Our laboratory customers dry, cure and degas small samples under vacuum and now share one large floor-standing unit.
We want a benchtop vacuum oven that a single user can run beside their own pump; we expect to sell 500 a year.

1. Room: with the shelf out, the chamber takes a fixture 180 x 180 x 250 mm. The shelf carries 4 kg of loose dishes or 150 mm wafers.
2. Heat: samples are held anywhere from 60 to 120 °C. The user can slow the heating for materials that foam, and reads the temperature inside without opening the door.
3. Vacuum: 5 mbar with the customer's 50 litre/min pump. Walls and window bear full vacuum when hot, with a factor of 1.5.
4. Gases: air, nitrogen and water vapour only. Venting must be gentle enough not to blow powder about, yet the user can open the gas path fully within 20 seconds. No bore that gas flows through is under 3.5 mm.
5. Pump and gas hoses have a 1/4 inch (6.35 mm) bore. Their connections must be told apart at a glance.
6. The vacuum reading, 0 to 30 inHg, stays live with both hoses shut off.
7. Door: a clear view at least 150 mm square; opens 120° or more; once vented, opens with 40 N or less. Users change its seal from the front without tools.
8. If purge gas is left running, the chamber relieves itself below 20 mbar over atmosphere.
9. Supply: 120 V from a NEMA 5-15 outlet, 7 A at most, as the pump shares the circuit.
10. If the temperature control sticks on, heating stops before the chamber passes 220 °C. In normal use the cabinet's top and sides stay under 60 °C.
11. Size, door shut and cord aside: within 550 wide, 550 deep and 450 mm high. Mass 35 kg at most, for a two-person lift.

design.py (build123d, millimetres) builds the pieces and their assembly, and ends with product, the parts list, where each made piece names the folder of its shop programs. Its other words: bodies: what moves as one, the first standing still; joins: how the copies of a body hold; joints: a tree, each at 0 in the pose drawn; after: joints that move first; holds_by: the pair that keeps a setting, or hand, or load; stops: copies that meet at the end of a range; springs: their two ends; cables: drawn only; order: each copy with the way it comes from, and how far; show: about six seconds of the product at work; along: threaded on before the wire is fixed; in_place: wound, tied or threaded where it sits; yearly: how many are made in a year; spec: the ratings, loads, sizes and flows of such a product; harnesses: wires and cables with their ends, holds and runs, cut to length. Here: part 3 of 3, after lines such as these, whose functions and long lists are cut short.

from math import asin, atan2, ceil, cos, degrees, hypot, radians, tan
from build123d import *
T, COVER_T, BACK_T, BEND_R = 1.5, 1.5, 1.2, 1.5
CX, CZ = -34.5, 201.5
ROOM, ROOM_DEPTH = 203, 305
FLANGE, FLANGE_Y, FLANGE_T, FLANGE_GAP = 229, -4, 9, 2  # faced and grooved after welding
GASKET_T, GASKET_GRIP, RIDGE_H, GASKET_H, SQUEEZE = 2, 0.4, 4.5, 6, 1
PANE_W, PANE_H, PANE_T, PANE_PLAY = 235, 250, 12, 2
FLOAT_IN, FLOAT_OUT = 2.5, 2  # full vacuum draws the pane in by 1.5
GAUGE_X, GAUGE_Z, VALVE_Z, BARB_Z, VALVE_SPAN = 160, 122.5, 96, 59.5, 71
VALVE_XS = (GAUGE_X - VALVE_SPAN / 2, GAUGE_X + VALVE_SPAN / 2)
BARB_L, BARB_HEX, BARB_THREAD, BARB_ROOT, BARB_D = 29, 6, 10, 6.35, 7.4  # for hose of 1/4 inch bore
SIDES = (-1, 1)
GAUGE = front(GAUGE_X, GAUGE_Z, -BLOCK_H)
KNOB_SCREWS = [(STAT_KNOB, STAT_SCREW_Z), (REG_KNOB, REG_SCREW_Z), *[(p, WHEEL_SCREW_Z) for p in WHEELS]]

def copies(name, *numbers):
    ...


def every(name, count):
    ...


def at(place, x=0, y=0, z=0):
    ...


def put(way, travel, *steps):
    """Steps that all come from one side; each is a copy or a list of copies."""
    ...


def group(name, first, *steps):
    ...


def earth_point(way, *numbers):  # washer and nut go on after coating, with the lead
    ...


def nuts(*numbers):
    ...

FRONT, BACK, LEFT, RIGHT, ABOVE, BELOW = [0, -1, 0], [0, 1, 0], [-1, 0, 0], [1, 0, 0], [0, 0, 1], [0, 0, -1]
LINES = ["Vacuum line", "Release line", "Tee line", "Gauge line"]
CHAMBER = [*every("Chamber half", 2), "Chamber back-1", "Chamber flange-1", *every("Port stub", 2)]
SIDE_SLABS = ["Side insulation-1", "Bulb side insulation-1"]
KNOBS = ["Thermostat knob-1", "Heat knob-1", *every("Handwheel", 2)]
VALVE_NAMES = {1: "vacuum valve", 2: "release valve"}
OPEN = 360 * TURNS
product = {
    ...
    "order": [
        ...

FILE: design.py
        group("shelf", "Shelf-1", *put(BELOW, 100, every("Clip", 2)), *put(ABOVE, 20, every("Rivet", 2)), *put(BELOW, 20, "Thermometer-1")),
        *[group(f"knob {k}", knob, *put(BACK, 20, f"Knob bush-{k}")) for k, knob in enumerate(KNOBS, 1)],
        group("cover", "Cover-1", *put(RIGHT, 20, "Cover stud-1", "Earth washer-5", "Earth nut-5")),
        group("back", "Back panel-1", *earth_point(FRONT, 4)),
        {"put": ["Chassis-1"]},
        *put(BACK, 20, "Hinge plate-1"), *put(ABOVE, 20, "Stay-2"), *put(BACK, 20, "Stay-1"), *put(LEFT, 20, every("Loom stud", 2)), *earth_point(ABOVE, 1, 2),
        *put(BELOW, 20, every("Foot", 4), every("Sole", 4)), *put(ABOVE, 20, every("Foot screw", 4)),
        *put(FRONT, 20, every("Catch standoff", 2), every("Catch magnet", 2)), *put(BACK, 20, every("Catch screw", 2)),
        *put(ABOVE, 20, "Terminal strip-1", every("Strip screw", 2), every("Support pad", 4)),
        *put(BELOW, 20, every("Strip nut", 2)),
        *put(BACK, 40, ["Cord gland-1", "Fuse holder-1", "Mains plug-1"]), *put(FRONT, 35, ["Cord gland nut-1", "Fuse holder nut-1"]),
        {"put": ["@chamber"], "path": [[0, 0, 0.2], [0, 9.5, 0], [0, 0, 55], [0, 420, 0]]},
        *put(BELOW, 20, every("Support screw", 4)), *put(ABOVE, 20, every("Washer M5", 4), every("Nut M5", 4)),
        *put(BACK, 40, ["Thermostat-1", "Thermostat spindle-1", "Thermostat sensor-1"], ["Regulator-1", "Regulator spindle-1"]),
        *put(FRONT, 40, "Dial plate-1", every("Control screw", 4), ["Pilot lamp-1", "Pilot lamp lens-1"], "Gauge block-1"),
        *put(BACK, 40, copies("Lock washer", 3, 4), copies("Panel nut", 3, 4)),
        *put(RIGHT, 12, "Bulb clamp-1", *nuts(13, 14)),
        *put(BACK, 50, "Back insulation-1", copies("Wide washer", 7, 8), every("Lead clip", 2), every("Lead clip screw", 3)),
        *put(FRONT, 20, "Lead clip-3", "Clip nut-3"), *put(LEFT, 20, every("Loom washer", 2), every("Loom clip", 2), every("Clip nut", 2)),
        *[{"put": [slab], "path": [[12 * s, 0, 0], [0, 20, 0], [0, 0, 320]]} for s, slab in zip(SIDES, SIDE_SLABS)],
        {"put": ["Top insulation-1"], "path": [[0, 0, 12], [0, 400, 0]]},
        {"put": every("Band", 2), "in_place": "tied"},
        *put(BACK, 50, "@vacuum valve", "@release valve"),
        *put(FRONT, 40, every("Lock washer", 2), every("Panel nut", 2), every("Packing nut", 2), every("Barb seal", 2), ["Vacuum barb-1", "Release barb-1"],
             ["Gauge stem-1", "Gauge case-1", "Gauge dial-1", "Gauge pointer-1", "Gauge window-1"]),
        *put(BACK, 20, "@tee line", "@gauge line", "@vacuum line", "@release line"),
        *put(FRONT, 40, "Gasket-1", "Frame leaf-1", every("Hinge screw", 3)), *put(FRONT, 320, "@shelf"),
        {"put": ["@door"], "path": [[0, -1.5, 0], [2, 0, 0], [0, -60, 0]]}, *put(ABOVE, 270, "Hinge pin-1"),
        *put(FRONT, 30, *[f"@knob {k}" for k in range(1, 5)], every("Handwheel cap", 2), ["Knob cap-1", "Heat knob face-1"], every("Label", 4)),
        *[put(list(p.y_axis.direction), 25, f"Set screw-{k}")[0] for k, (p, _) in enumerate(KNOB_SCREWS, 1)],
        *put(ABOVE, 380, "@cover"), *put(LEFT, 20, every("Case screw", 2)), *put(RIGHT, 20, copies("Case screw", 3, 4)),
        *put(BACK, 20, "@back", copies("Case screw", *range(5, 11))),
    ],
    "show": [
        {"move": {"door": 100}, "seconds": 1.2},
        {"move": {"door": 0}, "seconds": 1},
        {"move": {"vacuum valve": 1440, "pointer": 170, "pane": 0.5}, "seconds": 1.3},
        {"move": {"vacuum valve": 0}, "seconds": 0.7},
        {"move": {"thermostat": -120, "heat switch": 90}, "seconds": 0.8},
        {"light": True, "seconds": 0.8},
        {"move": {"release valve": 720, "pointer": 0, "pane": 0}, "seconds": 1},
    ],
    "spec": {
        "volts": 120, "watts": 600, "mbar": 1, "bake_c": 140, "range_c": [50, 140], "grams": 33400,
        "hot": {"Heater-1": 190, "Heater-2": 190},  # 40 K over the top setting
        "vacuum": [*CHAMBER, "Gasket-1", "Pane-1"],
        "wetted": [*CHAMBER, "Gasket-1", "Pane-1", "Shelf-1", "Thermometer-1", *[f"{line}-1" for line in LINES],
                   "Tee-1", "Gauge block-1", "Gauge stem-1", "Vacuum barb-1", "Release barb-1",
                   *[copy for piece in ("Clip", "Rivet", "Valve body", "Valve stem", "Packing", "Packing washer", "Link tube", "Barb socket", "Barb seal")
                     for copy in every(piece, 2)]],
        "meets": ["air", "nitrogen", "water vapour"],
        "mates": [["Gauge block-1", "G1/8", at(GAUGE), FRONT],
                  *[[f"Barb socket-{k}", "G1/8", [x, T, BARB_Z], FRONT] for k, x in enumerate(VALVE_XS, 1)],
                  *[[f"{barb}-1", "hose barb 6.35", [x, -BARB_L, BARB_Z], FRONT] for barb, x in zip(("Vacuum barb", "Release barb"), VALVE_XS)]],
        "loads": [{"in": "Chamber half-1", "bar": -1}, {"on": "Shelf-1", "newtons": 50, "way": BELOW}],
        "flows": [{"of": "air", "bar": -1, "in": [CX, ROOM_DEPTH / 2, CZ + 40], "out": [VALVE_XS[k - 1], 2 - BARB_L, BARB_Z],
                   "open": {name: OPEN}, "shut": {name: 0}, "bore": 3.5} for k, name in VALVE_NAMES.items()]
        + [{"of": "nitrogen", "bar": 0.001, "in": [CX, ROOM_DEPTH / 2, CZ + 40], "out": [CX + PANE_W / 2 + 6, FLANGE_Y - GASKET_H, CZ],
            "open": {"pane": -FLOAT_OUT}, "shut": {"pane": 0}, "bore": 1}],
    },
}
